We're going to build a five-axis CNC gantry router with automatic tool change for pattern shops and foundries, who cut foam, wood and resin board. Plan on 60 a year. They clamp a block up to 1.6 x 2.1 m and 0.6 m high, and want its top and all four sides cut in that one clamping. So the tool has to reach 20 degrees past horizontal and go right round the part. Block and fixture can weigh 2,000 kg. Finished surfaces should be within 0.5 mm.

Customers keep their ISO 30 holders. Tools weigh up to 3 kg, and long cutters stand 170 mm out of the holder and see 250 N sideways. Small cutters want 20,000 rpm. Hold at least six tools. Most cutting runs across the block, so we need 40 m/min there, 20 along and 12 up and down. The machine stands on an ordinary workshop floor, in thick dust, within 4.6 x 6 m including the operator's console, under 5 m of clear height, and weighs at most 7.5 t empty. Supply is 380 V three-phase, 18 kW, plus air at 0.6 MPa. Our standard drive cabinet stands outside that area. People walk round the machine while it runs: guards must take a 400 N lean, a stop must be in reach from every side, stops follow IEC 60204-1 and crush gaps ISO 13854.

We're a welding and sheet metal shop with small mills and lathes. Nothing here can machine a large weldment, and the laser takes sheet 1.5 m wide at most.

**Design reasoning**

**What the block asks of the axes**

The worst moving load is a 2,000 kg block and fixture on its table. The worst tool load is 250 N at the tip of a long cutter. Foam itself is light and cuts easily, so on most days speed and reach matter more than force. Dust gets everywhere, so rails, screws and rack need covers or wipers.

**Move the table, not the bridge**

A travelling gantry would save floor length. But its columns, beam, saddle and ram come to about 3.3 t, moved on every stroke, with a drive on each side to keep it square. A moving table is about 1.0 t empty and 3.0 t at full load, and one central drive pushes it. The 6 m of floor allows it, so the bridge stands still.

The table is 1,820 x 2,400 mm and passes between columns 1,890 mm apart. Its 10 mm deck is cut in two halves, because the whole is wider than the laser takes.

**A stiff bridge within 7.5 t**

The beam is a 400 x 600 x 12 mm tube. With about 7.6 kN of saddle and ram at midspan it sags FL³/48EI = 7,600 x 1,890³ / (48 x 210,000 x 1.21e9), or 0.004 mm. A closed tube also resists the twist from a ram that hangs in front of it.

The columns are tapered boxes of 10 mm plate with diaphragms. Filling them with concrete would damp them, but about 0.5 m³ each adds 2.5 t in all and breaks the mass limit.

The bed's side tubes are 150 x 250 x 10 mm. Half the loaded table in the middle of the 1,245 mm span between front leg and cross base bends one by about 0.04 mm.

**True seats without a big mill**

Rails on raw weldments would bind. We weld on bright bars, relieve the frames by vibration, and cast 5 mm of steel-filled epoxy on the bars against a master. Columns and beam stand on jack screws, are squared to the bed's rails, then grouted, bolted and dowelled. Only the saddle plate, 840 x 750 mm, is milled after welding.

**Driving Y, X and Z**

*Y, along the block.* A 40 x 40 ball screw is driven by a 2.9 kW servo through 3:1. It gives 7.4 kN steadily and 10 kN at peak, and runs at up to 25 m/min. The loaded table carries 263 J at that speed. With 125 J allowed for motor, brake and screw, it stops at peak force within 388 J / 10 kN = 39 mm. The buffers start 50 mm past the limit switch. With the power off, a loaded table could roll onto a hand, so the servo has a 43 N·m spring brake, which holds 43 x 3 x 2π / 0.04 = 20 kN at the table. The brake makes the motor 210 mm long. The bed is 4,550 mm long, which leaves room to draw the drive 82 mm back out of its plate and lower it; 100 mm less would not. At 25 m/min the screw turns at 625 rpm. With up to 2.9 m of it free, whirl lies somewhere between 500 and 1,100 rpm, depending on how firmly nut and supports hold it.

*X, across.* At 40 m/min the same screw would need 1,000 rpm, near the top of that band. X therefore runs on a rack: a module 2 pinion with 30 teeth, a 10:1 gearbox and a 1.3 kW servo. That gives 45 m/min, 2.5 kN steady and 7 kN peak.

*Z, up and down.* Ram and head weigh about 355 kg, or 3.5 kN. Two 63 mm air cylinders with 20 mm rods lift 2 x 2,803 mm² x 0.6 MPa = 3.4 kN, so the 32 x 10 screw mostly accelerates. If the air fails, the servo's 19 N·m brake still holds 19 x 2π / 0.01 = 11.9 kN.

All three run on size 35 rails.

**A head that gets round the part**

A fork head would put an arm on each side of the spindle, and both arms must clear the block. We hold the spindle from one side, 100 mm from the swivel axis. Swivel C turns ±213 degrees and tilt A ±120.

Each uses a 400 W braked servo, a 2:1 belt and an 80:1 hollow strain wave reducer with a crossed-roller output bearing, good for 150 N·m. The tool tip lies 450 mm from the tilt axis, so 250 N asks 113 N·m, and a 3 kg tool about 10 more.

The spindle is a bought 9 kW, 24,000 rpm motor with an ISO 30 drawbar. A 25 mm cutter at 12,000 rpm under 250 N takes 250 x 15.7 m/s = 3.9 kW.

**Tools within reach**

An eight-pocket carousel stands on the right column, and X runs 1,425 mm from the middle to reach it. Acetal forks spring round the holder's groove. A lid and a part skirt keep most falling dust off the stored tapers.

**Processes for 60 a year**

Nothing here pays for a die or a mould. Frames are sawn tube and laser-cut plate in S235, welded and painted. Covers are folded DC01. Long ones are split where the brake can't take them. The head's plate, flange, housing and carrier are 6061, turned or milled, with pilots and dowels that place them. The head's rounded cover is printed in PA12. Rails, screws, gearboxes, servos, spindle, cylinders, chains and bellows are bought.

**Lines to a turning head**

Cables rise inside the right column, run through the beam and an X chain, then through an arm and a Z chain into the ram. Head lines hang free for 1.5 m, so 213 degrees of swivel twists them 142 degrees a metre. They part at a plug that a hand reaches through the ram's hatch, and cross the reducers in sleeves that turn with the slow output.

**People beside the table**

Rails of 35 x 3 mm tube run along both sides. A 400 N push at a free end, 745 mm past the last post, bends one tube to 298 N·m / 2,225 mm³ = 134 MPa. The last post then takes about 590 N, 370 mm above its arm, which bends the arm to 218 N·m / 2,199 mm³ = 99 MPa. The arm's two M8 screws sit 27.5 mm from the edge of its tab, and take 4 kN each. A trip wire runs round both sides and both ends. It makes the drives brake first, then cuts the axes' power after 0.5 s and the spindle's once it stands.

**Building and servicing it**

Level the cross base and bolt on the bed. Cast the Y seats, then fit rails, screw, guards and table. Raise, square and grout the bridge. Saddle and ram are built aside and hung on the X blocks as one. The X drive drops in from above, and slots set its mesh. The head follows, trammed on three screws while its resin seat cures. Grease for the table enters at one nipple, which is reached from outside the guard rail. A pump oils X and Z.

**Check against the brief**

- Block size: met. The table is 1,820 x 2,400 mm, and an upright long tool covers the block and rises 715 mm above the deck.
- All four sides: missed in part. Long sides can be cut with the tool level, but no lower than 165 mm above the deck at the tool's axis. Square-on end cuts with the 450 mm tool work only on centred blocks up to 1.59 m long. A full 2.1 m would need 255 mm more travel to the rear and 145 mm to the front, and the longer screw would whirl at a lower speed. Bed and guards must grow by these 400 mm, with a turning nut on a fixed screw. A 165 mm fixture brings the low edges into reach, if Z rises 100 mm higher, so that a long upright tool still clears the block's top by 50 mm.
- Tilt and turn: met, 30 degrees past horizontal and 426 degrees round. But at 20 degrees past horizontal the long tool's tip gets no lower than 165 + 450 x sin 20° = 319 mm above the deck. The buyer must say how low undercuts go; a higher fixture needs as much more lift.
- Payload: met on drive force. The loaded table brakes within 39 mm, which leaves 11 mm, or 26 ms, for switch and drive to respond before the buffers. If their delay proves longer, the buffers must move out.
- 250 N with a long cutter and a 3 kg tool: met on torque, about 125 N·m against 150. The cutter stands 190 mm out.
- Speeds: met across and up and down, at 45 and 15 m/min. Along the block the drive gives 25 m/min, but the screw's speed lies inside the whirl band, so this is to be tested with the turning nut.
- ISO 30, 20,000 rpm and six tools: met, 24,000 with short tools, and eight pockets.
- 0.5 mm: to be tested. Reducer wind-up on long tools is the likely weak point. It has to be worked out for finishing forces, with the cutter's own bending; if they come to too much, finishing cuts must be lighter or the reducers larger.
- Room: met without the fence, 4.13 x 5.44 m, and 4.37 m high with the ram up. Longer bed and lift make that 5.84 and 4.47 m. That leaves the fence about 80 mm at each end, so whether it fits has to be worked out.
- Mass: 6.4 t by estimate, to be weighed, with fence and longer bed on top.
- Floor: not shown yet. Loaded, 8.4 t stand on ten feet 90 mm across, 1.3 N/mm² on average; the worst foot has to be worked out.
- Supply: to be tested. The motors' shaft ratings add up to 16.0 kW, which leaves 2 kW of the 18 for losses, light and control. With all at full power the losses can take more, so the control must cap the spindle. The cylinders use the full 0.6 MPa of air; if it sags, Z's drive can carry the whole ram, 3.5 kN of its rated 6.5 kN.
- Dust: missed on Z, to be tested elsewhere. X and Y run under bellows and covers, but Z's rails and screw stand open behind the ram, and their blocks have only wipers. They need bellows too.
- Guards: met by calculation for the rails, with 134 MPa at most against S235's yield of 235, still open for the fence.
- Stops: missed beside the columns and the carousel, which stand between a person and the wire; elsewhere it is in reach along both sides and both ends. Stop buttons at both columns and by the carousel, in reach from outside the fence, must close that gap; their places have to be worked out with the fence's. The wire's pull and the stopping sequence are to be tested.
- Crush gaps: missed for hands. The table clears the rail by 27.5 mm and the columns by 35 mm, enough for a finger only. The trip wire acts only once pulled, so a fence with interlocked gates must keep people off and carry the wire outside. Its distance, its strength and its panels against a broken cutter have to be worked out.

Still open: only the control keeps a long tool off the deck. Fully lowered, an upright one would reach 285 mm below it, so the control must set Z's lower limit from each tool's measured length and its tilt.

The model that follows has neither the fence and its stop buttons nor the longer travels along the block and upwards, nor the turning nut and Z's bellows. It can't be released without the fence, the stop buttons and Z's bellows, nor without the reach to all four sides.

design.py (build123d, millimetres) builds the pieces and their assembly, and ends with product, the parts list, where each made piece names the folder of its shop programs. Part 1 of 6:

FILE: design.py
"""Five-axis foam router: fixed bridge, moving table, balanced ram, single-sided head, tool carousel."""
from collections import namedtuple
from functools import cache
from math import acos, atan, cos, degrees, pi, radians, sin, tan

from build123d import *


UP, DOWN = Vector(0, 0, 1), Vector(0, 0, -1)
RIGHT, LEFT = Vector(1, 0, 0), Vector(-1, 0, 0)
BACK, FRONT = Vector(0, 1, 0), Vector(0, -1, 0)
CUT = Mode.SUBTRACT


def pm(*sizes):
    """Each size to both sides of the middle."""
    return [side * size for size in sizes for side in (-1, 1)]


def row(count, pitch):
    """Evenly spaced places about the middle."""
    return [(k - (count - 1) / 2) * pitch for k in range(count)]


def grid(xs, ys, zs=0):
    xs, ys, zs = (v if isinstance(v, (list, tuple)) else [v] for v in (xs, ys, zs))
    return [Vector(x, y, z) for x in xs for y in ys for z in zs]


def ring(d, angles, z=0):
    return [Vector(d / 2 * cos(radians(a)), d / 2 * sin(radians(a)), z) for a in angles]


def shift(points, by):
    return [Vector(p) + Vector(by) for p in points]


def local(points, origin):
    return shift(points, -Vector(origin))


# ---------------------------------------------------------------- standards
PITCH = {3: 0.5, 4: 0.7, 5: 0.8, 6: 1, 8: 1.25, 10: 1.5, 12: 1.75, 16: 2, 20: 2.5, 24: 3}  # ISO 261
CLEAR = {3: 3.4, 4: 4.5, 5: 5.5, 6: 6.6, 8: 9, 10: 11, 12: 13.5, 16: 17.5, 20: 22}  # ISO 273
COUNTERBORE = {5: 9.5, 6: 11, 8: 14}
WASHER_T = {12: 2.5, 20: 3}  # ISO 7089
PILOT_PLAY, RUN_PLAY, PRESS, LEAD_IN = 0.06, 0.04, 0.03, 0.5
BEARING_PRESS = 0.012  # ball bearing seats, k5 and N7
PLATE, FLANGE, SHEET, PANEL = 10, 25, 2, 3
CLINCH_HOLE = {4: 5.4, 5: 6.4}  # for self-clinching nuts
SHIM = 1  # nominal; each shim is picked to bring its ball screw in line
# No mill here takes the large weldments. They are stress-relieved by vibration, and their seats and joints are cast true
# in steel-filled epoxy, against a ground master or the levelled mating piece
RESIN, HEAD_RESIN, SHOULDER_H = 5, 2, 5

# AC servos with absolute encoders: flange, length, spigot, bolt circle, screw, shaft, shaft length, flange thickness
Servo = namedtuple("Servo", "size length pilot circle screw shaft reach flange")
Y_SERVO = Servo(180, 210, 114.3, 200, 12, 35, 79, 18)  # 2.9 kW with brake
X_SERVO = Servo(130, 165, 110, 145, 8, 22, 55, 12)  # 1.3 kW
Z_SERVO = Servo(130, 225, 110, 145, 8, 22, 55, 12)  # 1.8 kW with brake
HEAD_SERVO = Servo(60, 117, 50, 70, 5, 14, 30, 7)  # 400 W with brake
CAROUSEL_SERVO = Servo(60, 100, 50, 70, 5, 14, 30, 7)  # 200 W
Gearbox = namedtuple("Gearbox", "size body length pilot circle screw shaft reach flange servo")
Y_GEARBOX, Y_RATIO = Gearbox(140, 135, 160, 130, 165, 10, 32, 79, 15, Y_SERVO), 3
X_GEARBOX = Gearbox(120, 110, 145, 80, 130, 8, 25, 54, 12, X_SERVO)
CAROUSEL_GEARBOX = Gearbox(90, 85, 140, 50, 100, 6, 16, 38, 10, CAROUSEL_SERVO)

# Size 35 profile rails and runner blocks
RAIL_W, RAIL_H, RAIL_SEAT, GUIDE_H, BLOCK_L, BLOCK_W = 34, 29, 17, 55, 112, 70
RAIL_PITCH, BLOCK_BODY = 80, 80
BLOCK_HOLES = grid(pm(25), pm(25), GUIDE_H)
Guide = namedtuple("Guide", "length screws width thickness")  # the rail, and the strip with its cast seat
Y_GUIDE, X_GUIDE, Z_GUIDE = Guide(3880, 49, 70, 25), Guide(3960, 50, 70, 30), Guide(1720, 22, 65, 20)
TRIP, OVERRUN, SWITCH, SWITCH_Y, SWITCH_HOLES, SWITCH_LEAD = 5, 55, (27, 10, 6), 26, grid(pm(9), 0), 45
BUFFER_D, BUFFER_L, BUFFER_STUD, BUFFER_RING_L = 50, 50, 20, 40
END_STOP_W, END_STOP_T, END_STOP_REACH = 60, 40, 30  # END_STOP_REACH: from the welded face to the buffer's axis

# Ball screws with flanged nuts, and their BK30 and BK25 supports. Each is fixed at its driven end; the far journal slides in its
# bearings, with its shoulder END_FLOAT clear, and two disc springs keep the screw stretched as it warms (3.6 and 1.3 kN)
DiscSprings = namedtuple("DiscSprings", "d bore t free fitted")  # a pair, DIN 2093 series C
Y_SPRINGS, Z_SPRINGS, END_FLOAT = DiscSprings(63, 31, 1.8, 8.3, 6), DiscSprings(50, 25.4, 1.25, 5.7, 4), 2
BallScrew = namedtuple("BallScrew", "d lead span journal end tail nut nut_length flange rim flats circle screw springs")
Y_SCREW = BallScrew(40, 40, 3280, 30, 25, 95, 72, 100, 114, 15, 84, 93, 10, Y_SPRINGS)
Z_SCREW = BallScrew(32, 10, 1260, 25, 20, 80, 50, 90, 80, 14, 62, 65, 8, Z_SPRINGS)
NUT_ANGLES = (-45, 0, 45, 135, 180, 225)
Support = namedtuple("Support", "bore length width centre height seat holes")
BK30 = Support(30, 45, 128, 51, 89, 65, grid(pm(11.5), pm(51)))
BK25 = Support(25, 42, 106, 48, 80, 59, grid(pm(11), pm(42.5)))
LOCK_NUT_L = 18

# ---------------------------------------------------------------- pose and travels
X_POSE, Y_POSE, A_POSE = 50, -650, 60
X_LIMIT, Y_LIMIT, Z_DOWN, Z_UP, C_LIMIT, A_LIMIT = 1425, 1300, 580, 420, 213, 120

# ---------------------------------------------------------------- cross base and feet
BASE_X, BASE_Y, BASE_LOW, BASE_H, BASE_TUBE_W = 1500, 425, 65, 120, 200
BASE_TOP, BASE_MID, BASE_TUBE_Y = BASE_LOW + BASE_H, BASE_LOW + BASE_H / 2, BASE_Y - BASE_TUBE_W / 2
BRACE_X, BRACE_ANGLE, BRACE_WALL, TIE_Y = 1195, 40, 8, 950
BRACE_L = (TIE_Y + BASE_H / 2 - BASE_Y) / sin(radians(BRACE_ANGLE))
TIE_X = BRACE_X - BRACE_L * cos(radians(BRACE_ANGLE))
BRACE_MITRES, TIE_MITRES = (BRACE_ANGLE / 2, BRACE_ANGLE - 90), (BRACE_ANGLE / 2, -BRACE_ANGLE / 2)
BRACE_ENDS = [at + BASE_H / 2 * tan(radians(a)) for at, a in zip((0, BRACE_L), BRACE_MITRES)]
TIE_ENDS = pm(TIE_X - BRACE_ENDS[0])
SEAT, SEAT_X, SEAT_BOLT = (240, 100, 30), 380, -80  # the bed is bolted to the base on eight seats
FOOT_OUT, FOOT_PLATE_T, FOOT_RIB_Y, BASE_FOOT_X, BRACE_FOOT = 62, 25, 55, 1400, 150

# ---------------------------------------------------------------- bed; its rear half lies on the cross base
BED_Y, BED_HALF, BED_TUBE_W, BED_TUBE_H, Y_RAIL_X = -610, 2275, 150, 250, 425
BED_LOW = BASE_TOP + 2 * SEAT[2]
BED_X, Y_RAIL_Z = Y_RAIL_X + BED_TUBE_W / 2, BED_LOW + BED_TUBE_H + Y_GUIDE.thickness
BED_SIDE_AT = Vector(Y_RAIL_X, 0, BED_LOW + BED_TUBE_H / 2)
LEG_Y, LEG_W, LEG_H = 1585, 300, BED_LOW - BASE_LOW
MEMBER_W, MEMBER_H, MEMBER_WALL, MEMBER_Z, DRIVE_Y = 200, 120, 8, 320, 1700  # cross members
MEMBER_YS = [0, *pm(780, 1240, DRIVE_Y)]
SUPPORT_PAD_T, Y_MOTOR_PLATE_T = 20, 20
SUPPORT_Z = MEMBER_Z + MEMBER_H / 2 + SUPPORT_PAD_T
Y_SCREW_Z = SUPPORT_Z + SHIM + BK30.centre
NOSE_X, NOSE_CHAMFER, NOSE_TOP, NOSE_KNEE, NOSE_LOW, NOSE_TUCK, NOSE_LID = 580, 55, 601, 420, 275, 85, 145  # a finger's gap under the table
COVER_LINE = [(BED_X + SHEET, 375), (BED_X + SHEET, 412), (575, 412), (575, 545), (555, 565), (555, 600), (470, 600)]
COVER_L, COVER_YS = 1137, row(4, BED_HALF / 2)  # in lengths, as the whole is longer than the brake
COVER_SCREWS = grid(BED_X + SHEET, pm(400), 388)
Y_BELLOWS_W, Y_BELLOWS_Z, Y_FOLDS, Y_FLANK, Y_EAR_X, Y_EAR_Z = 930, 552, 38, 45, 300, 535
TROUGH_AT, TROUGH_W, TROUGH_H, TROUGH_L = Vector(610, -440, BASE_TOP), 100, 80, 1740
TROUGH_SCREWS = grid(TROUGH_AT.X + 30, pm(BASE_TUBE_Y), BASE_TOP + SHEET)

# ---------------------------------------------------------------- guard rails and trip wire
# The table clears the top rail by more than a finger's 25 (ISO 13854), and stays 20 or more inside the wire all round.
GUARD_X, GUARD_HALF, GUARD_TOP, GUARD_LOW, GUARD_D, GUARD_R, GUARD_WALL = 900, 2700, 665, 415, 35, 90, 3
POST_D, POST_YS, COPE, GUARD_ARM_Z, GUARD_ARM_R, GUARD_ARM_WALL, TAB_T = 32, (-1955, 0, 1955), 9, 295, 60, 4, 10
GUARD_GAP, GUARD_DROP, GUARD_REACH = GUARD_TOP - GUARD_LOW, GUARD_LOW - GUARD_ARM_Z, GUARD_X - BED_X - TAB_T
TAB_HOLES = grid(pm(38), 0, TAB_T)
WIRE_Z, WIRE_D, EYE_REACH, EYE_D = 565, 3, 18, 26
SHEAVE_D, SHEAVE_W, SHEAVE_AXLE, SHEAVE_REACH, BECKET_DROP = 35, 8, 6, 22, 13  # the wire's corner pulleys
ROPE_SWITCH_HOLES = grid(pm(35), -15)  # on the rear nose

# ---------------------------------------------------------------- table
TABLE_W, TABLE_L, TABLE_TOP, FRAME_W, FRAME_H, FRAME_WALL, RIB_WALL = 1820, 2400, 820, 100, 50, 6, 4
UPPER_Z, LOWER_Z = TABLE_TOP - PLATE - FRAME_H / 2, TABLE_TOP - PLATE - 1.5 * FRAME_H
BEARER, BEARER_WALL, BEARER_L, BEARER_YS = 80, 8, 1690, pm(200, 620, 1160)
TABLE_LOW = LOWER_Z - FRAME_H / 2 - BEARER
LONG_RIB_X, CROSS_RIB_YS = 270, row(4, 480)
CARRIAGE_L, CARRIAGE_W, CARRIAGE_H, Y_BLOCKS = 1320, 80, TABLE_LOW - Y_RAIL_Z - GUIDE_H - RESIN, row(3, 480)
Y_TRIP = Y_LIMIT + Y_BLOCKS[-1] + BLOCK_BODY / 2 + TRIP
Y_STOPS = grid(pm(BED_X - BED_TUBE_W - END_STOP_REACH), Y_LIMIT + CARRIAGE_L / 2 + OVERRUN + BUFFER_L, 450)
BUMPER_W, BUMPER_H, BUMPER_L, HANGER_X, BELLOWS_PLATE_T = 120, 40, 1730, 665, 20
DECK_EDGE_SCREWS = grid((TABLE_W - FRAME_W) / 2, row(5, 480))
DECK_SEAM_X, HANGER_DROP, NIPPLE_X = 50, 240, -25
DECK_SCREWS = DECK_EDGE_SCREWS + grid(DECK_SEAM_X, CROSS_RIB_YS + pm((TABLE_L - FRAME_W) / 2))
CLAMP_HOLES = grid((120, 360, 600), row(10, 240))
Y_BRACKET_W, Y_BRACKET_T, NUT_PLATE_T, Y_BRACKET_HOLES = 130, 60, 20, grid(pm(45), pm(15))
Y_BRACKET_H = TABLE_LOW - NUT_PLATE_T - SHIM - Y_SCREW_Z
Manifold = namedtuple("Manifold", "outlets half holes")  # one outlet for each runner block, ball nut and pinion
GREASER, OILER = (Manifold(grid(row(n, 12), 0, 42), 6 * n + 2, grid(pm(6 * n + 12), 0)) for n in (7, 10))
GREASER_Y, LUBE_PORT = 100, 42  # LUBE_PORT: height of a block's inlet over its rail's seat

# ---------------------------------------------------------------- columns (the right one; the left is turned round)
BEAM_LOW, BEAM_TOP, BEAM_HALF, BEAM_DEPTH = 2280, 2950, 2000, 540
COLUMN_LOW, COLUMN_TOP = BASE_TOP + 2 * FLANGE + RESIN, BEAM_LOW - FLANGE - RESIN
COLUMN_IN, COLUMN_OUT, COLUMN_DEEP = 945, (1485, 1330), (370, 240)  # at the foot and at the top
LEAN_X = atan((COLUMN_OUT[0] - COLUMN_OUT[1]) / (COLUMN_TOP - COLUMN_LOW))
LEAN_Y = atan((COLUMN_DEEP[0] - COLUMN_DEEP[1]) / (COLUMN_TOP - COLUMN_LOW))
DIAPHRAGM_ZS = (800, 1300, 1800)
SOLE_X, SOLE_W = 1200, 600
SOLE_BOLTS, SOLE_DOWELS = grid(row(4, 166), pm(400)), [Vector(0, -400), Vector(166, 400)]
CAP_X, CAP_W, CAP_Y, CAP_FRONT = 1165, 1070, 255, 210
CAP_BOLTS = grid((-475, -315, 265, 505), pm(185)) + grid(505, pm(62))
CAP_DOWELS, DOWEL_D, DOWEL_L = grid((-395, 385), -185), 16, 50
SOLE_JACKS, CAP_JACKS = grid(pm(205), pm(400)), grid((-435, 445), pm(185))  # M12: they plumb the columns and level the beam
GUSSET_Y, GUSSET_LOW, GUSSET_IN, GUSSET_OUT = 140, 1865, 690, 1615
RISER_X, CABLE_WINDOW = 1140, (200, 260)  # the cables rise inside the column

# ---------------------------------------------------------------- beam
BEAM_W, BEAM_H, BEAM_WALL, END_PLATE_T = 400, 600, 12, 12
BEAM_AT = Vector(0, 50, BEAM_LOW + FLANGE + BEAM_H / 2)
BEAM_FACE, BEAM_ROOF, BEAM_END = BEAM_AT.Y - BEAM_W / 2, BEAM_AT.Z + BEAM_H / 2, BEAM_HALF - PANEL - END_PLATE_T
BEAM_RIB_XS, X_RAIL_ZS, X_BLOCKS = pm(330, 900, 1400), (2380, 2830), pm(360)
RIB_PLAY, PLUG_HOLE = (6, 8), 18  # more than the 1% by which the tube's sides vary
FRONT_PLUGS, ROOF_PLUGS = grid(BEAM_RIB_XS, -BEAM_W / 2, row(3, 135)), grid(BEAM_RIB_XS, (-130, 20), BEAM_H / 2)
X_TRIP = X_LIMIT + X_BLOCKS[-1] + BLOCK_BODY / 2 + TRIP
END_AT = Vector(BEAM_END, 0, (BEAM_LOW + BEAM_TOP) / 2)
END_SCREWS, END_BELLOWS_SCREWS = grid(0, 210, row(3, 250)), grid(0, -245, row(3, 290))
X_FOLDS, X_FOLD_DEPTH, X_BELLOWS_LAP = 28, 56, 118  # 3490 or more when flat, for 2990 at the far end of X
MODULE, PINION_TEETH, RACK_TEETH, RACK_W, X_RATIO = 2, 30, 480, 24, 10
PINION_R, PINION_X, PINION_Y, RACK_STRIP = MODULE * PINION_TEETH / 2, -150, -60, (3020, 30, 10)
RACK_AT = Vector(PINION_X, PINION_Y + PINION_R + 13, BEAM_ROOF + RACK_STRIP[2] + RESIN)
RACK_HOLES = grid(row(RACK_TEETH // 20, 20 * pi * MODULE), 0)
RACK_COVER_L, RACK_COVER_LINE = 1508, [(-42, 45), (6, 45), (6, 0), (36, 0)]
RACK_COVERS = shift(grid(row(2, RACK_COVER_L + 1), 0, BEAM_ROOF), RIGHT * PINION_X)
RACK_COVER_SCREWS = grid(row(4, 470), 24, SHEET)
LIGHT, LIGHT_AT = (1120, 90, 90), BEAM_AT + DOWN * (BEAM_H / 2)  # the bar under the beam
LIGHT_HOLES, LIGHT_GLAND = grid(pm(LIGHT[0] / 2 + 15), 0), Vector(500, 0, 20)
CABLE_HOLE, LEAD_HOLE, SWITCH_OUTLETS = 50, 14, grid(pm(X_TRIP - SWITCH_LEAD), BEAM_FACE, 2460)
BEAM_INLET_X, RISER_HOLES = 130, grid(RISER_X, (BEAM_AT.Y, BEAM_AT.Y - 80), BEAM_LOW + FLANGE)

# ---------------------------------------------------------------- saddle (x from the ram's middle)
SADDLE_W, SADDLE_H, SADDLE_T = 840, 750, 40
SKIM, RISER_BAND, BLOCK_SEAT_X, BLOCK_SEAT_W, BLOCK_SEAT_R = 2, 620, 290, 80, 25  # seats, milled after welding
SADDLE_BACK = BEAM_FACE - X_GUIDE.thickness - GUIDE_H + SKIM
SADDLE_AT = Vector(0, SADDLE_BACK - SADDLE_T, 2665)
SADDLE_FACE = SADDLE_AT.Y + SKIM
RISER_W, RISER_T = 236, 44
RISER_AT = Vector(180, SADDLE_FACE - RISER_T / 2, SADDLE_AT.Z)
RISER_FACE = SADDLE_FACE - RISER_T
RISER_BOLTS = shift(grid(pm(244), RISER_FACE, row(5, 172)), UP * SADDLE_AT.Z)
STRIKER, STRIKER_X = (30, 75, 200), 400
X_STOPS = shift(grid(X_LIMIT + STRIKER_X + STRIKER[0] / 2 + OVERRUN + BUFFER_L, BEAM_FACE - END_STOP_REACH, pm(65)), UP * BEAM_AT.Z)
SADDLE_BELLOWS_SCREWS = shift(grid(pm(408), 0, (-340, -50, 240)), SADDLE_AT)
Z_RAIL_X, Z_BLOCKS, Z_RAIL_MID = 110, (2390, 2930), 2740
Z_TRIP = Z_DOWN + Z_BLOCKS[-1] - Z_RAIL_MID + BLOCK_BODY / 2 + TRIP
X_BLOCK_SCREWS = [Vector(x + p.X, SADDLE_AT.Y, z + p.Y) for x in X_BLOCKS for z in X_RAIL_ZS for p in BLOCK_HOLES]
Z_BLOCK_SCREWS = [Vector(x + p.X, SADDLE_BACK, z + p.Y) for x in pm(Z_RAIL_X) for z in Z_BLOCKS for p in BLOCK_HOLES]
Z_SCREW_Y, Z_SCREW_MID, Z_NUT_Z, Z_BRACKET_H = SHIM - 330, 2950, 2900, 70
Z_BRACKET_AT = Vector(0, Z_SCREW_Y, Z_NUT_Z)
Z_BRACKET_W, Z_BRACKET_HOLES, Z_BRACKET_SEAT = 100, grid(pm(36), pm(20)), Vector(0, SADDLE_FACE, Z_NUT_Z - Z_BRACKET_H / 2)
Z_BRACKET_SCREWS = [Z_BRACKET_SEAT + Vector(p.X, 0, p.Y) for p in Z_BRACKET_HOLES]
SHELF_Z, SHELF_T, SHELF_RIB_T, X_PLATE_T, X_PLATE_BOLTS = 2975, 20, 15, 15, grid(pm(95), pm(50))
OILER_AT, OIL_HOLE_Y = Vector(150, -130, SHELF_Z + SHELF_T), -195
BRUSH_XS, BRUSH_W, BRUSH_HOLES = (48, 66), 20, grid((73, 85), 0, X_PLATE_T)  # the pinion's oil brush, from its axis
CYLINDER_X, CYLINDER_Y, CYLINDER_D, CYLINDER_BORE, ROD_D = 260, -425, 68, 63, 20
CYLINDER_LOW, CYLINDER_TOP, PISTON_Z, ROD_END_Z, AIR_PORT = 2725, 3890, 3368, 2000, 31
CYLINDER_HOLES, BRACKET_W, BRACKET_T, STEADY_Z = grid(pm(18), pm(18)), 80, 25, 2935
BRACKET_REACH, BRACKET_TAPS, CYLINDER_PILOT, STEADY_BORE = RISER_FACE - CYLINDER_Y, pm(22), 32, CYLINDER_D + 1
BRACKET_SCREWS = grid([x + dx for x in pm(CYLINDER_X) for dx in BRACKET_TAPS], SADDLE_BACK,
                      [z - BRACKET_T / 2 for z in (CYLINDER_LOW, STEADY_Z)])

# ---------------------------------------------------------------- cable chains, their arm and duct
CHAIN_W, CHAIN_H, CHAIN_SEAT, ANCHOR_HOLES = 85, 40, 25, grid(20, pm(30), -20)
X_CHAIN_Y, X_CHAIN_R, X_CHAIN_BEND, X_CHAIN_START, X_CHAIN_END = 165, 125, -820, -40, 270
Z_CHAIN_X, Z_CHAIN_YS, Z_CHAIN_BEND, Z_CHAIN_ENDS = 388, (-685, -325), 2565, (3500, 3090)
TRAY_AT, TRAY_L, TRAY_W = Vector(-870, X_CHAIN_Y, BEAM_ROOF), 1760, 130
TRAY_SCREWS = grid(row(4, 500), -52, SHEET)
ARM_W, ARM_H, ARM_L, ARM_FLOOR = 116, 110, 660, 6
ARM_AT, ARM_POST_Y, ARM_POST_WALL = Vector(Z_CHAIN_X, -25, 3135), -150, 8
DUCT_AT, DUCT_REACH, DUCT_W, DUCT_H, DUCT_DROP, DUCT_PLATE, DUCT_FRONT_T = Vector(164, -667, 3530), 274, 90, 90, 70, 4, 5

# ---------------------------------------------------------------- ram (x from its middle)
RAM_W, RAM_FRONT, RAM_LOW, RAM_TOP, C_Y = 320, -730, 1810, 3745, -555
RAM_BACK = RISER_FACE - GUIDE_H - Z_GUIDE.thickness
TUBE_W, TUBE_WALL, TUBE_BACK, TUBE_END, TUBE_L = 300, 6, 12, 20, 1868  # the welded tube under the cover
RAM_FOOT_Z = RAM_LOW + HEAD_RESIN
TUBE_AT = Vector(0, RAM_BACK - TUBE_W / 2, RAM_FOOT_Z + TUBE_END + TUBE_L / 2)
TUBE_TOP, RAM_RIB_ZS, Z_PAD_T = TUBE_AT.Z + TUBE_L / 2, (2420, 2860, 3300), 12
BATTEN_W, BATTEN_T, BATTEN_YS, BATTEN_ROW = 60, 8, (-645, CYLINDER_Y), 15  # they carry the cover
RAM_SCREW_ZS = (2050, 2500, 2950, 3400)
RAM_COVER_SCREWS = (grid(RAM_W / 2, (BATTEN_YS[0] - BATTEN_ROW, BATTEN_YS[1] + BATTEN_ROW), RAM_SCREW_ZS)
                    + grid(-RAM_W / 2, BATTEN_YS[0] - BATTEN_ROW, RAM_SCREW_ZS))
RAM_PANEL_SCREWS = grid(-RAM_W / 2, [y + BATTEN_ROW for y in BATTEN_YS], RAM_SCREW_ZS)
HATCH_Z, HATCH, HATCH_WINDOW = 2210, (230, 255), (180, 205)
HATCH_SCREWS = grid(pm(103), 0, pm(115))
LUG_AT, LUG_T, LUG_ARM_T, LUG_HOLES = Vector(RAM_W / 2, CYLINDER_Y, 1930), 12, 20, grid(0, pm(BATTEN_ROW), pm(32))
DUCT_SCREWS = grid(DUCT_AT.X, BATTEN_YS[0], (3510, 3640))
LIFTING_HOLES = grid((140, 340), pm(100))  # M10, in the top plate
RAM_INLET = Vector(RAM_W / 2, TUBE_AT.Y, 3655)
RAM_OUTLETS = grid(-66, RAM_BACK, [Z_RAIL_MID + z for z in pm(Z_TRIP - SWITCH_LEAD)])  # for the limit switch leads
INLET_HOLE, RAM_EARTH, RAM_DROP_Z = 60, Vector(270, -100), 3550

# ---------------------------------------------------------------- head (from the crossing of C and A)
A_Z, HEAD_W, HEAD_TOP, HEAD_LOW, HEAD_KNEE, HEAD_CHIN = 1565, 180, 216, -112, -55, 52
HEAD_FRONT, HEAD_SEAM, HEAD_FLOOR, HEAD_BACK, HEAD_LIP = -180, -75, 5, 21, 16
HOUSING_TOP, HOUSING_ROOF, HOUSING_WALL, HEAD_COVER_T, HEAD_COVER_R = 180, 20, 11, 3, 30
HEAD_PLATE_D, HEAD_PLATE_T, HEAD_SPIGOT = 270, 16, 160
HEAD_BOLTS, BELT_GUARD_SCREWS = ring(236, (0, 45, 135, 180, 240, 300)), grid(pm(76), 144)
TRAM_SCREWS, HEAD_SPIGOT_H = ring(236, (22, 158, 270)), 7  # M8: they set C parallel to Z while the head's seat cures
SERVO_WINDOW = (0, 92), (122, 104), 8  # passes the C servo
RATING_PLATE, RATING_PLATE_Z, RATING_RECESS = (100, 70), 45, 0.8
HOUSING_BOLTS, HOUSING_DOWELS = grid(pm(56), (-58, -4)), [Vector(-58, -36), Vector(54, -36)]
HEAD_COVER_SCREWS = grid(pm(HEAD_W / 2), HEAD_SEAM - HEAD_LIP / 2, (-20, 130))
# Hollow size 32 strain wave unit with crossed-roller bearing, and its 5M belt stage
WAVE_D, WAVE_T, WAVE_PILOT, WAVE_OUT, WAVE_FACE, WAVE_RECESS, WAVE_SHAFT, WAVE_BORE = 142, 24, 118, 110, 20, 60, 45, 38
WAVE_BOLTS, OUTPUT_BOLTS, WAVE_RATIO = ring(132, range(15, 360, 30)), ring(96, range(15, 360, 30)), 80
PULLEY_TEETH, BELT_PITCH, BELT_W, BELT_Z, BELT_SPAN, PULLEY_W = (24, 48), 5, 15, -42, 108.3, 18
PULLEY_DS = [teeth * BELT_PITCH / pi - 1.14 for teeth in PULLEY_TEETH]
PILLARS, PILLAR_D, PILLAR_L, SERVO_PLATE_T = grid(pm(48), (80, 118)), 12, 56, 6
SPIGOT_H, CABLE_STEP = 3, 25
SLEEVE_OD, SLEEVE_ID, SLEEVE_ENDS, SLEEVE_THREAD = 32, 27, (-72, 30), 12  # cable sleeves, M32 x 1.5 at the free end
HOOD, HOOD_FLOOR, HOOD_GLAND = (94, 43, 76), 20, 25  # the head's connector, size 16B
CARRIER_T, SPINDLE_OFFSET, SPINDLE_W, SPINDLE_FOOT = 15, 100, 120, 14
SPINDLE_BOLTS, CARRIER = grid(pm(70), pm(45)), (160, 124)
SPINDLE_DOWEL, SPINDLE_PILOT_H = Vector(70, 0), 4
SPINDLE_TAIL, SPINDLE_NOSE, HOLDER_L, TOOL_TIP = 140, 185, 75, 450
TAPER_D, TAPER_L = 31.75, 47.8  # ISO 30, 7:24

# ---------------------------------------------------------------- tool carousel and fittings on the right column
CAROUSEL_AT = Vector(1662, -465, 640)  # the underside of its bearing block
MOUNT_AT, MOUNT_T = Vector(1352, -405, 570), 20
MOUNT_BOLTS, MOUNT_PAD = grid(pm(48), 0, pm(60)), (30, 160)
CAROUSEL_BLOCK_W, CAROUSEL_BLOCK_H, CAROUSEL_BLOCK_FRONT = 96, 70, 55
CAROUSEL_BLOCK_BOLTS = grid(pm(22), MOUNT_AT.Y - CAROUSEL_AT.Y, (15, 55))
MAST_D, MAST_BORE, MAST_L, MAST_PILOT, MAST_BOLTS = 85, 40, 225, 50, ring(68, range(45, 360, 90))
BEARING, MAST_SCREW_Z = (25, 52, 15), 30  # 6205
SHAFT_D, SHAFT_GAP, SHAFT_SET_Z, HUB_H, HUB_NECK, HUB_PILOT, HUB_PIN_Z = 30, 5, 18, 30, 50, 40, 11
SHAFT_SHOULDER, SHAFT_SOCKET = CAROUSEL_BLOCK_H + MAST_L - BEARING[2] - SHAFT_GAP, 35
SHAFT_PIN_Z, SHAFT_L = (SHAFT_SHOULDER + BEARING[2] + z for z in (HUB_PIN_Z, HUB_H + 6))
# The gearbox drives the shaft by its parallel key, DIN 6885 A 5 x 5 x 25; the keyway runs out into a cross hole
KEY_W, KEY_L, KEY_PROUD, KEY_Z = 5, 25, 2, 21.5
KEYWAY_DEPTH, KEYWAY_L, KEYWAY_RUNOUT_D = 2.3, 27, 7
DISC_D, DISC_BOLTS, POCKETS, POCKET_R, FORK_T, FORK_RIB = 290, ring(70, range(0, 360, 90)), 8, 175, 10, 3.2
FORK_HOLES, STATION = grid(-48, pm(15)), 211  # STATION: the way of the pocket that the spindle reaches
FORK_W, FORK_SEAT, FORK_WRAP, FORK_RECESS, FORK_SLOT, FORK_SLOT_XS = 68, 44, 25, 51, 6, (-33, -8)
FORK_SLOT_YS = pm((FORK_RECESS - FORK_SLOT) / 2)
INDEX_D, INDEX_L, INDEX_FLANGE_T, INDEX_SCREWS = 30, 117, 8, ring(64, (30, 150, 270))
INDEX_FLANGE_D, INDEX_LEAD_WAY = 78, 135  # its lead runs close under the lid, over the stored tools' pull studs
LID_R, LID_T, LID_GAP, SKIRT_R, SKIRT_ARC, SKIRT_H, APRON_ARC, APRON_H = 208, 6, 32, 205, 165, 38, 58, 100
HOOP_D, HOOP_R, HOOP_WALL, SLEEVE_D, SLEEVE_WALL = 28, 60, 3, 12, 2.5
UPPER_HOOP_X, UPPER_HOOP_YS, UPPER_HOOP_Z = 1830, (-270, 100), 1080
LOWER_HOOP_XS, LOWER_HOOP_Y, LOWER_HOOP_Z = (1545, 1930), -110, 652
HOOP_SCREWS = grid(pm(20), -CAROUSEL_BLOCK_FRONT, LOWER_HOOP_Z - CAROUSEL_AT.Z)
SETTER_AT, SETTER_HOLES = Vector(1125, C_Y + SPINDLE_OFFSET, 655), grid(pm(25), 0)
VALVE_AT, FITTING_HOLES, REGULATOR_HOLES = Vector(1215, MOUNT_AT.Y, 572), grid(0, pm(70)), grid(pm(40), 0)
REGULATOR_YZ, PUMP_YZ, GROMMET_YZ = (150, 870), (270, 440), (-250, 520)

# ---------------------------------------------------------------- connector box behind the right column
BOX_X, BOX_Z, BOX_W, BOX_H, BOX_D, BOX_WINDOW = 1180, 520, 320, 260, 100, (260, 130)
BOX_SCREWS, WINDOW_Y = grid(pm(130), pm(145)), -40
SOCKET_XS, SOCKET_HOLES, SOCKET_CUT = row(4, 66), grid(pm(16), pm(51.5)), (35, 86)  # size 16B
BOARD, BOARD_Y, BOARD_LIFT, BOARD_HOLES = (130, 60, 1.6), 80, 10, grid(pm(60), pm(25)) + grid(pm(22.5), 0)
BOX_EARTH, SADDLE_EARTH = Vector(110, 80), Vector(420, -30, SHELF_Z + SHELF_T)
BOARD_INPUTS, BOARD_OUTPUT = grid(row(7, 15), -21), Vector(20, 21)

# ---------------------------------------------------------------- console (x from its middle)
CONSOLE_X, STAND_W, STAND_TOE, STAND_HEEL = -1775, 460, (-2675, 8), (-2275, 145)
STAND_SLOPE = atan((STAND_HEEL[1] - STAND_TOE[1]) / (STAND_HEEL[0] - STAND_TOE[0]))
WHEEL_D, WHEEL_Y, GLAND_Z = 60, -2305, 95
STAND_FLOOR_AT, STAND_FLOOR_L, STAND_LIFT = Vector(0, -2515, 3), 230, 2
WEIGHT_T, WEIGHT_XS, WEIGHT_YS = 40, row(10, 44), (-2620, -2408)
STAND_PAD, STAND_PADS = (60, 40), grid(pm(185), -92)
STEM_TOP, STEM_KNEE, STEM_WIDTHS, STEM_SIDE_X = 810, 310, (245, 170, 250), 76  # at foot, knee and top
STEM_FRONT, STEM_BACK = (-2498, -2440, -2540), (-2320, -2345, -2460)
NECK_D, NECK_X, NECK_Y, NECK_PLATE = 35, 80, -2520, 5
CASE_AT, CASE_TILT, CASE_W, CASE_H, CASE_D, CASE_CHAMFER = Vector(0, -2600, 922), 30, 560, 505, 120, 30
NECK_L = CASE_AT.Z - (NECK_Y - CASE_AT.Y) * tan(radians(CASE_TILT)) - STEM_TOP - NECK_PLATE
CONSOLE_HOLE, PENDANT_HOLE, PENDANT_HOLE_X = 32, 15, -230
CASE_INLET = (NECK_Y - CASE_AT.Y) / cos(radians(CASE_TILT))
UNIT_W, CNC_H, CNC_Z, KEYS_H, KEYS_Z, BEZEL = 440, 250, 360, 180, 128, 4
CASE_SCREWS = grid(pm(265), CASE_D, (40, CASE_H / 2, CASE_H - 40))
HANDLE_D, HANDLE_L, HANDLE_REACH, HANDLE_R, HANDLE_AT = 20, 290, 65, 30, Vector(CASE_W / 2, 60, 275)
STOP_AT, PENDANT_AT = Vector(-180, -BEZEL, KEYS_Z - 45), Vector(CASE_W / 2, 78, 30)
PENDANT_MAGNET = (0, 4), pm(25), pm(50)


# ================================================================ features
def block(xs, ys, zs, mode=Mode.ADD):
    with Locations([tuple(sum(span) / 2 for span in (xs, ys, zs))]):
        Box(*(abs(b - a) for a, b in (xs, ys, zs)), mode=mode)


def rods(points, way, d, length, mode=Mode.ADD):
    with Locations(*[Plane(p, z_dir=way) for p in points]):
        Cylinder(d / 2, length, align=(Align.CENTER, Align.CENTER, Align.MIN), mode=mode)


def disc(d, low, high, mode=Mode.ADD):
    rods([(0, 0, low)], UP, d, high - low, mode)


def holes(points, way, d, depth):
    rods(points, way, d, depth, CUT)


def tapped(points, way, d, depth):
    """Blind threads, drilled three pitches deeper."""
    holes(points, way, d, depth)
    holes(points, way, round(d - PITCH[d] + 0.01, 1), depth + 3 * PITCH[d])


def sunk(points, way, d, hole):
    """90 degree countersinks and lead-ins."""
    with Locations(*[Plane(p, z_dir=way) for p in points]):
        Cone(d / 2, hole / 2, (d - hole) / 2, align=(Align.CENTER, Align.CENTER, Align.MIN), mode=CUT)


def seat(point, way, d, depth):
    """A pilot bore with its lead-in."""
    holes([point], way, d, depth)
    sunk([point], way, d + 2 * LEAD_IN, d)


def outline(corners, plane=Plane.XY, radius=0):
    with BuildSketch(plane) as sketch:
        Polygon(*corners, align=None)
        if radius:
            fillet(sketch.vertices(), radius)
    return sketch.sketch


def window(plane, centre, size, radius, depth):
    with BuildSketch(plane) as sketch:
        with Locations(centre):
            RectangleRounded(*size, radius)
    extrude(sketch.sketch, depth, both=True, mode=CUT)


def turned(profile, mode=Mode.ADD):
    """A profile of (radius, z), revolved about Z."""
    revolve(outline(profile, Plane.XZ), Axis.Z, mode=mode)


def keyed(d, low, high, mode=Mode.ADD):
    """A shaft end with its parallel key, or the bore for one."""
    disc(d, low, high, mode)
    block((0, 0.58 * d), pm(d / 8), (low, high), mode)


def box_tube(w, h, wall, ends, mitres=(0, 0), plane=Plane.YZ):
    """EN 10210 hollow section; mitres are for tubes along X."""
    with BuildSketch(plane.offset(ends[0] - w)) as section:
        RectangleRounded(w, h, 1.5 * wall)
        RectangleRounded(w - 2 * wall, h - 2 * wall, 0.5 * wall, mode=CUT)
    extrude(section.sketch, ends[1] - ends[0] + 2 * w)
    for end, mitre, keep in zip(ends, mitres, (Keep.TOP, Keep.BOTTOM)):
        split(bisect_by=Plane(plane.z_dir * end, z_dir=plane.z_dir.rotate(Axis.Z, -mitre)), keep=keep)


def parallel(line, t):
    """The line that runs t to the left of this one."""
    points = [Vector(p) for p in line]
    lefts = [UP.cross(b - a).normalized() for a, b in zip(points, points[1:])]
    return [p + (a + b) * (t / (1 + a.dot(b))) for p, a, b in zip(points, lefts[:1] + lefts, lefts + lefts[-1:])]


def folded(plane, line, t):
    """The section of a bent sheet that lies to the left of the line; the inside radius is t."""
    near, far = [Vector(p) for p in line], parallel(line, t)
    with BuildSketch(plane) as section:
        Polygon(*near, *far[::-1], align=None)
        for k in range(1, len(near) - 1):
            left = (near[k] - near[k - 1]).cross(near[k + 1] - near[k]).Z > 0
            for corner, radius in ((near[k], 2 * t if left else t), (far[k], t if left else 2 * t)):
                fillet(section.vertices().sort_by_distance(corner)[0], radius)
    return section.sketch


def channel(plane, w, h, length):
    extrude(folded(plane, [(-w / 2, h), (-w / 2, 0), (w / 2, 0), (w / 2, h)], SHEET), length / 2, both=True)


def bent_tube(corners, radius, d, wall=0):
    with BuildLine() as path:
        FilletPolyline(*corners, radius=radius)
    with BuildSketch(Plane(corners[0], z_dir=Vector(corners[1]) - Vector(corners[0]))) as section:
        Circle(d / 2)
        if wall:
            Circle(d / 2 - wall, mode=CUT)
    sweep(section.sketch, path.wire())


def slant_plane(corners, t):
    """The middle plane of a slanted plate, whose outer corners run anticlockwise seen from outside."""
    a, b, c = map(Vector, corners[:3])
    out = (b - a).cross(c - b).normalized()
    return Plane(a - out * (t / 2), x_dir=b - a, z_dir=out)


def slant_plate(corners, t):
    flat = [slant_plane(corners, t).to_local_coords(Vector(p)) for p in corners]
    extrude(outline([(p.X, p.Y) for p in flat]), t / 2, both=True)


def frame(origin, x_dir, z_dir):
    return Plane(origin, x_dir=x_dir, z_dir=z_dir).location


def spots(place, points):
    return [(place * Pos(p)).position for p in points]


# ================================================================ slanted places, worked out from the sizes
def column_out(z):
    return COLUMN_OUT[0] - (z - COLUMN_LOW) * tan(LEAN_X)


def column_deep(z, inside=False):
    return COLUMN_DEEP[0] - (z - COLUMN_LOW) * tan(LEAN_Y) - inside * PLATE / cos(LEAN_Y)


def on_flank(y, z):
    """A place on the right column's outer wall: z out of it, y up along it."""
    return frame((column_out(z), y, z), BACK, (cos(LEAN_X), 0, sin(LEAN_X)))


def strap(*gusset):
    """The plate that closes the slanted side between two gussets."""
    root, a, b = (Vector(x, 0, z) for x, _, z in gusset)
    a, b = (p + (q - p).normalized() * (PLATE / tan(radians((q - p).get_angle(root - p)))) for p, q in ((a, b), (b, a)))
    half = BACK * (GUSSET_Y - PLATE)
    return [b + half, b - half, a - half, a + half]


def stand_height(y):
    return STAND_TOE[1] + (y - STAND_TOE[0]) * tan(STAND_SLOPE)


def stem_line(ys, lift=0):
    return [(ys[0], stand_height(ys[0]) + lift), (ys[1], STEM_KNEE), (ys[2], STEM_TOP - lift / 3)]


FACE_LOW, FLANK_LOW = COLUMN_LOW + PLATE * sin(LEAN_Y), COLUMN_LOW + PLATE * sin(LEAN_X)
COLUMN_FACE = [(x or column_out(z), -column_deep(z), z)
               for x, z in ((COLUMN_IN, FACE_LOW), (None, FACE_LOW), (None, COLUMN_TOP), (COLUMN_IN, COLUMN_TOP))]
COLUMN_FLANK = [(column_out(z), side * column_deep(z, True), z)
                for side, z in ((-1, FLANK_LOW), (1, FLANK_LOW), (1, COLUMN_TOP), (-1, COLUMN_TOP))]
COLUMN_INNER = [(COLUMN_IN, side * column_deep(z, True), z)
                for side, z in ((1, COLUMN_LOW), (-1, COLUMN_LOW), (-1, COLUMN_TOP), (1, COLUMN_TOP))]
INNER_GUSSET = [(COLUMN_IN, -GUSSET_Y, COLUMN_TOP), (GUSSET_IN, -GUSSET_Y, COLUMN_TOP), (COLUMN_IN, -GUSSET_Y, GUSSET_LOW)]
OUTER_GUSSET = [(GUSSET_OUT, -GUSSET_Y, COLUMN_TOP), (COLUMN_OUT[1], -GUSSET_Y, COLUMN_TOP),
                (column_out(GUSSET_LOW), -GUSSET_Y, GUSSET_LOW)]
INNER_STRAP, OUTER_STRAP = strap(*INNER_GUSSET), strap(*OUTER_GUSSET[1:], OUTER_GUSSET[0])
NOSE_FLAT = NOSE_X - NOSE_CHAMFER
NOSE_DEPTH = NOSE_CHAMFER + PANEL * sin(radians(45))
NOSE_LINE = [(-NOSE_X, NOSE_CHAMFER), (-NOSE_FLAT, 0), (NOSE_FLAT, 0), (NOSE_X, NOSE_CHAMFER)]
NOSE_CHEEK = [(NOSE_X, NOSE_CHAMFER, -1.2), (NOSE_FLAT, 0, -1.2), (NOSE_FLAT - NOSE_TUCK, 0, NOSE_LOW - NOSE_KNEE),
              (NOSE_X - NOSE_TUCK, NOSE_CHAMFER, NOSE_LOW - NOSE_KNEE)]
GUARD_LOOP = [(0, 0, GUARD_GAP), (0, -GUARD_HALF, GUARD_GAP), (0, -GUARD_HALF, 0), (0, 0, 0)]
GUARD_ARM = [(0, 0, -COPE), (0, 0, -GUARD_DROP), (-GUARD_REACH, 0, -GUARD_DROP)]
UPPER_HOOP_AT = Vector(column_out(UPPER_HOOP_Z) + 3, UPPER_HOOP_YS[0], UPPER_HOOP_Z)
UPPER_HOOP = local([UPPER_HOOP_AT, *grid(UPPER_HOOP_X, UPPER_HOOP_YS, UPPER_HOOP_Z),
                    (UPPER_HOOP_AT.X, UPPER_HOOP_YS[1], UPPER_HOOP_Z)], UPPER_HOOP_AT)
LOWER_HOOP_AT = Vector(CAROUSEL_AT.X, CAROUSEL_AT.Y - CAROUSEL_BLOCK_FRONT - HOOP_D / 2, LOWER_HOOP_Z)
LOWER_HOOP = local(grid(LOWER_HOOP_XS, LOWER_HOOP_AT.Y, LOWER_HOOP_Z)
                   + grid((LOWER_HOOP_XS[1], column_out(LOWER_HOOP_Z) + 3), LOWER_HOOP_Y, LOWER_HOOP_Z), LOWER_HOOP_AT)
HANDLE = grid((0, HANDLE_REACH), 0, -HANDLE_L / 2) + grid((HANDLE_REACH, 0), 0, HANDLE_L / 2)
BOX = frame((BOX_X, column_deep(BOX_Z), BOX_Z), LEFT, (0, cos(LEAN_Y), sin(LEAN_Y)))
MOUNT_PAD_L = -column_deep(MOUNT_AT.Z) - MOUNT_AT.Y - MOUNT_T
# The chains' end brackets: x runs out of the chain, -z to the face that carries them
X_ANCHORS = [Pos(X_CHAIN_START, X_CHAIN_Y, BEAM_ROOF + SHEET + CHAIN_SEAT),
             frame((X_POSE + X_CHAIN_END, X_CHAIN_Y, ARM_AT.Z - CHAIN_SEAT), RIGHT, DOWN)]
Z_ANCHORS = [frame((X_POSE + Z_CHAIN_X, y, z), UP, way) for y, z, way in zip(Z_CHAIN_YS, Z_CHAIN_ENDS, (BACK, FRONT))]
RAM_X = Vector(X_POSE, 0, 0)


# ================================================================ cross base
def make_base_tube():
    with BuildPart() as tube:
        box_tube(BASE_TUBE_W, BASE_H, PLATE, pm(BASE_X - PLATE))
        holes(grid(TROUGH_SCREWS[0].X, 0, BASE_H / 2), DOWN, 6, PLATE)
    return tube.part


def make_base_brace():
    with BuildPart() as brace:
        box_tube(BASE_H, BASE_H, BRACE_WALL, BRACE_ENDS, BRACE_MITRES)
    return brace.part


def make_base_tie():
    with BuildPart() as tie:
        box_tube(BASE_H, BASE_H, BRACE_WALL, TIE_ENDS, TIE_MITRES)
    return tie.part


def make_base_cap():
    with BuildPart() as cap:
        block((-PLATE, 0), pm(BASE_Y), pm(BASE_H / 2))
    return cap.part


def sole_plate(bolt_hole, jack_hole=0, t=FLANGE):
    with BuildPart() as plate:
        with BuildSketch():
            RectangleRounded(SOLE_W, 2 * BASE_Y, 10)
            RectangleRounded(360, 420, 40, mode=CUT)  # cable way
        extrude(amount=t)
        holes(SOLE_BOLTS, UP, bolt_hole, t)
        holes(SOLE_DOWELS, UP, DOWEL_D, t)
        if jack_hole:
            holes(SOLE_JACKS, UP, jack_hole, t)
    return plate.part


def make_column_pad():
    return sole_plate(20)


def make_column_grout():
    return sole_plate(CLEAR[20], CLEAR[12], RESIN)


def seat_bar(bolt_hole):
    with BuildPart() as bar:
        Box(*SEAT, align=(Align.CENTER, Align.CENTER, Align.MIN))
        holes([(SEAT_BOLT, 0, 0)], UP, bolt_hole, SEAT[2])
    return bar.part


def make_bed_seat():
    return seat_bar(20)


def make_foot_plate():
    with BuildPart() as plate:
        extrude(outline([(-40, -75), (125, -75), (125, 75), (-40, 75)], radius=10), -FOOT_PLATE_T)
        holes([(FOOT_OUT, 0, 0)], DOWN, 24, FOOT_PLATE_T)
    return plate.part


def make_foot_rib():
    with BuildPart() as rib:
        extrude(outline([(0, 0), (115, 0), (115, 15), (15, 105), (0, 105)], Plane.XZ), PLATE / 2, both=True)
    return rib.part


def make_hose_trough():
    """Takes the workshop's vacuum and air hoses along the bed."""
    with BuildPart() as trough:
        channel(Plane.XZ, TROUGH_W, TROUGH_H, TROUGH_L)
        holes(local(TROUGH_SCREWS, TROUGH_AT), DOWN, 7.5, SHEET)
    return trough.part


# ================================================================ bed
def make_bed_side():
    with BuildPart() as side:
        box_tube(BED_TUBE_W, BED_TUBE_H, PLATE, pm(BED_HALF), plane=Plane.XZ)
        for y in COVER_YS:
            holes(local(shift(COVER_SCREWS, (-SHEET, y, 0)), BED_SIDE_AT), LEFT, 6, PLATE)
        holes(local(grid(BED_X, [y + p.X for y in POST_YS for p in TAB_HOLES], GUARD_ARM_Z), BED_SIDE_AT), LEFT, 8, PLATE)
        # vents for the cross members
        holes(grid(-BED_TUBE_W / 2, MEMBER_YS, MEMBER_Z - BED_SIDE_AT.Z), RIGHT, 9, PLATE)
    return side.part


def make_bed_cross_member():
    with BuildPart() as member:
        box_tube(MEMBER_W, MEMBER_H, MEMBER_WALL, pm(BED_X - BED_TUBE_W))
    return member.part


def make_bed_leg():
    with BuildPart() as leg:
        box_tube(LEG_W, LEG_H, PLATE, pm(BED_X - PLATE))
        holes([(0, 0, -LEG_H / 2)], UP, 9, PLATE)  # vent
    return leg.part


def make_leg_cap():
    with BuildPart() as cap:
        block((-PLATE, 0), pm(LEG_W / 2), (0, LEG_H))
    return cap.part


def make_bed_lug():
    return seat_bar(24.5)


def make_bed_end_plate():
    half = [(BED_X, BED_LOW), (BED_X, NOSE_LOW + 8), (NOSE_X, NOSE_KNEE), (NOSE_X, NOSE_TOP)]
    with BuildPart() as plate:
        with BuildSketch(Plane.XZ):
            with Locations((0, -NOSE_KNEE)):
                Polygon(*half, *[(-x, z) for x, z in half[::-1]], align=None)
        extrude(amount=PLATE)
        holes(grid(pm(Y_EAR_X), 0, Y_EAR_Z - NOSE_KNEE), FRONT, 6, PLATE)
    return plate.part


def nose_panel(switch_holes):
    low, top, flat = NOSE_LOW - NOSE_KNEE, NOSE_TOP - NOSE_KNEE, NOSE_FLAT - 2.6
    with BuildPart() as nose:
        extrude(folded(Plane.XY, NOSE_LINE, PANEL), top)
        extrude(outline([(-flat, 0), (NOSE_TUCK - flat, low), (flat - NOSE_TUCK, low), (flat, 0)], Plane.XZ), -PANEL)
        if switch_holes:
            holes([(p.X, 0, WIRE_Z - NOSE_KNEE + p.Y) for p in switch_holes], BACK, CLINCH_HOLE[5], PANEL)
    return nose.part


def make_front_nose():
    return nose_panel([])


def make_rear_nose():
    return nose_panel(ROPE_SWITCH_HOLES)

def make_nose_cheek():
    with BuildPart() as cheek:
        slant_plate(NOSE_CHEEK, PANEL)
    return cheek.part


def make_nose_top():
    with BuildPart() as top:
        extrude(outline(NOSE_LINE + [(NOSE_X, NOSE_CHAMFER + NOSE_LID), (-NOSE_X, NOSE_CHAMFER + NOSE_LID)]), PANEL)
    return top.part


def make_bed_cover():
    with BuildPart() as cover:
        extrude(folded(Plane.XZ, local(COVER_LINE, (BED_X, BED_SIDE_AT.Z)), SHEET), COVER_L / 2, both=True)
        holes(local(COVER_SCREWS, (BED_X, 0, BED_SIDE_AT.Z)), LEFT, 7.5, SHEET)
    return cover.part


def rail_holes(guide, z=0):
    return grid(row(guide.screws, RAIL_PITCH), 0, z)


def switch_holes(trip, z=0):
    return [at + p for at in grid(pm(trip), SWITCH_Y, z) for p in SWITCH_HOLES]


def rail_strip(guide, trip):
    """Bright bar, welded on and drilled in line."""
    with BuildPart() as strip:
        block(pm(guide.length / 2), pm(guide.width / 2), (-guide.thickness, -RESIN))
        if guide.thickness - RESIN > 20:
            tapped(rail_holes(guide, -RESIN), DOWN, 8, 16)
        else:
            holes(rail_holes(guide), DOWN, 8, guide.thickness)
        tapped(switch_holes(trip, -RESIN), DOWN, 3, 7)
    return strip.part


def make_rail_seat(guide, trip):
    """Both seats of an axis, with their shoulders, are cast against one master"""
    with BuildPart() as resin:
        block(pm(guide.length / 2), pm(guide.width / 2), (-RESIN, 0))
        block(pm(guide.length / 2), (-guide.width / 2, -RAIL_W / 2), (0, SHOULDER_H))
        holes(rail_holes(guide), DOWN, CLEAR[8], RESIN)
        holes(switch_holes(trip), DOWN, CLEAR[3], RESIN)
    return resin.part


def make_y_rail_strip():
    return rail_strip(Y_GUIDE, Y_TRIP)


def make_end_stop():
    """The welded abutment behind a buffer"""
    with BuildPart() as stop:
        block((-END_STOP_REACH, BUFFER_D / 2), pm(END_STOP_W / 2), (-END_STOP_T, 0))
        tapped([(0, 0, 0)], DOWN, 10, BUFFER_STUD + 3)
    return stop.part


def make_y_support_pad():
    with BuildPart() as pad:
        block(pm(MEMBER_W / 2), pm(90), (-SUPPORT_PAD_T, 0))
        holes(shift(BK30.holes, (Y_SCREW.span / 2 - DRIVE_Y, 0)), DOWN, 10, SUPPORT_PAD_T)
    return pad.part


def shim(size, screws, screw):
    with BuildPart() as sheet:
        with BuildSketch():
            RectangleRounded(*size, 3)
        extrude(amount=SHIM)
        holes(screws, UP, CLEAR[screw], SHIM)
    return sheet.part


def make_y_support_shim():
    return shim((BK30.length, BK30.width), BK30.holes, 10)


def make_y_nut_shim():
    return shim((Y_BRACKET_W, Y_BRACKET_T), Y_BRACKET_HOLES, 12)


def make_z_support_shim():
    return shim((BK25.length, BK25.width), BK25.holes, 10)


def make_z_nut_shim():
    return shim((Z_BRACKET_W, Z_BRACKET_H), Z_BRACKET_HOLES, 10)


def flange_holes(unit, z=0):
    return ring(unit.circle, range(45, 360, 90), z)


def motor_seat(unit, depth):
    """Spigot bore and threads for a servo or gearbox whose face lies on z = 0."""
    seat((0, 0, 0), UP, unit.pilot, depth)
    holes(flange_holes(unit), UP, unit.screw, depth)


def make_y_motor_plate():
    with BuildPart() as plate:
        extrude(outline([(-110, -175), (110, -175), (110, 95), (-110, 95)], radius=10), Y_MOTOR_PLATE_T)
        motor_seat(Y_GEARBOX, Y_MOTOR_PLATE_T)
    return plate.part


# ================================================================ guard rails
def make_guard_loop():
    with BuildPart() as loop:
        bent_tube(GUARD_LOOP, GUARD_R, GUARD_D, GUARD_WALL)
        holes([(0, -GUARD_HALF - GUARD_D, WIRE_Z - GUARD_LOW)], BACK, 6, 2 * GUARD_D)
    return loop.part


def make_guard_post():
    with BuildPart() as post:
        disc(POST_D, COPE, GUARD_GAP - COPE)
        disc(POST_D - 2 * GUARD_WALL, 0, GUARD_GAP, CUT)
        holes(grid(0, -POST_D, (0, GUARD_GAP)), BACK, GUARD_D, 2 * POST_D)  # coped to the rails
        holes([(POST_D, 0, WIRE_Z - GUARD_LOW)], LEFT, 6, 2 * POST_D)
    return post.part


def make_guard_arm():
    with BuildPart() as arm:
        bent_tube(GUARD_ARM, GUARD_ARM_R, POST_D, GUARD_ARM_WALL)
        holes([(0, -POST_D, 0)], BACK, GUARD_D, 2 * POST_D)  # coped to the lower rail
    return arm.part


def tube_tab(bore):
    with BuildPart() as tab:
        with BuildSketch():
            RectangleRounded(105, 55, 8)
            Circle(bore / 2, mode=CUT)
        extrude(amount=TAB_T)
        holes(TAB_HOLES, DOWN, 9.5, TAB_T)
    return tab.part


def make_guard_tab():
    return tube_tab(14)


# ================================================================ table
def make_table_runner():
    with BuildPart() as bar:
        block(pm(CARRIAGE_W / 2), pm(CARRIAGE_L / 2), (-CARRIAGE_H, 0))
        holes([(p.X, y + p.Y, 0) for y in Y_BLOCKS for p in BLOCK_HOLES], DOWN, CLEAR[8], CARRIAGE_H)
    return bar.part
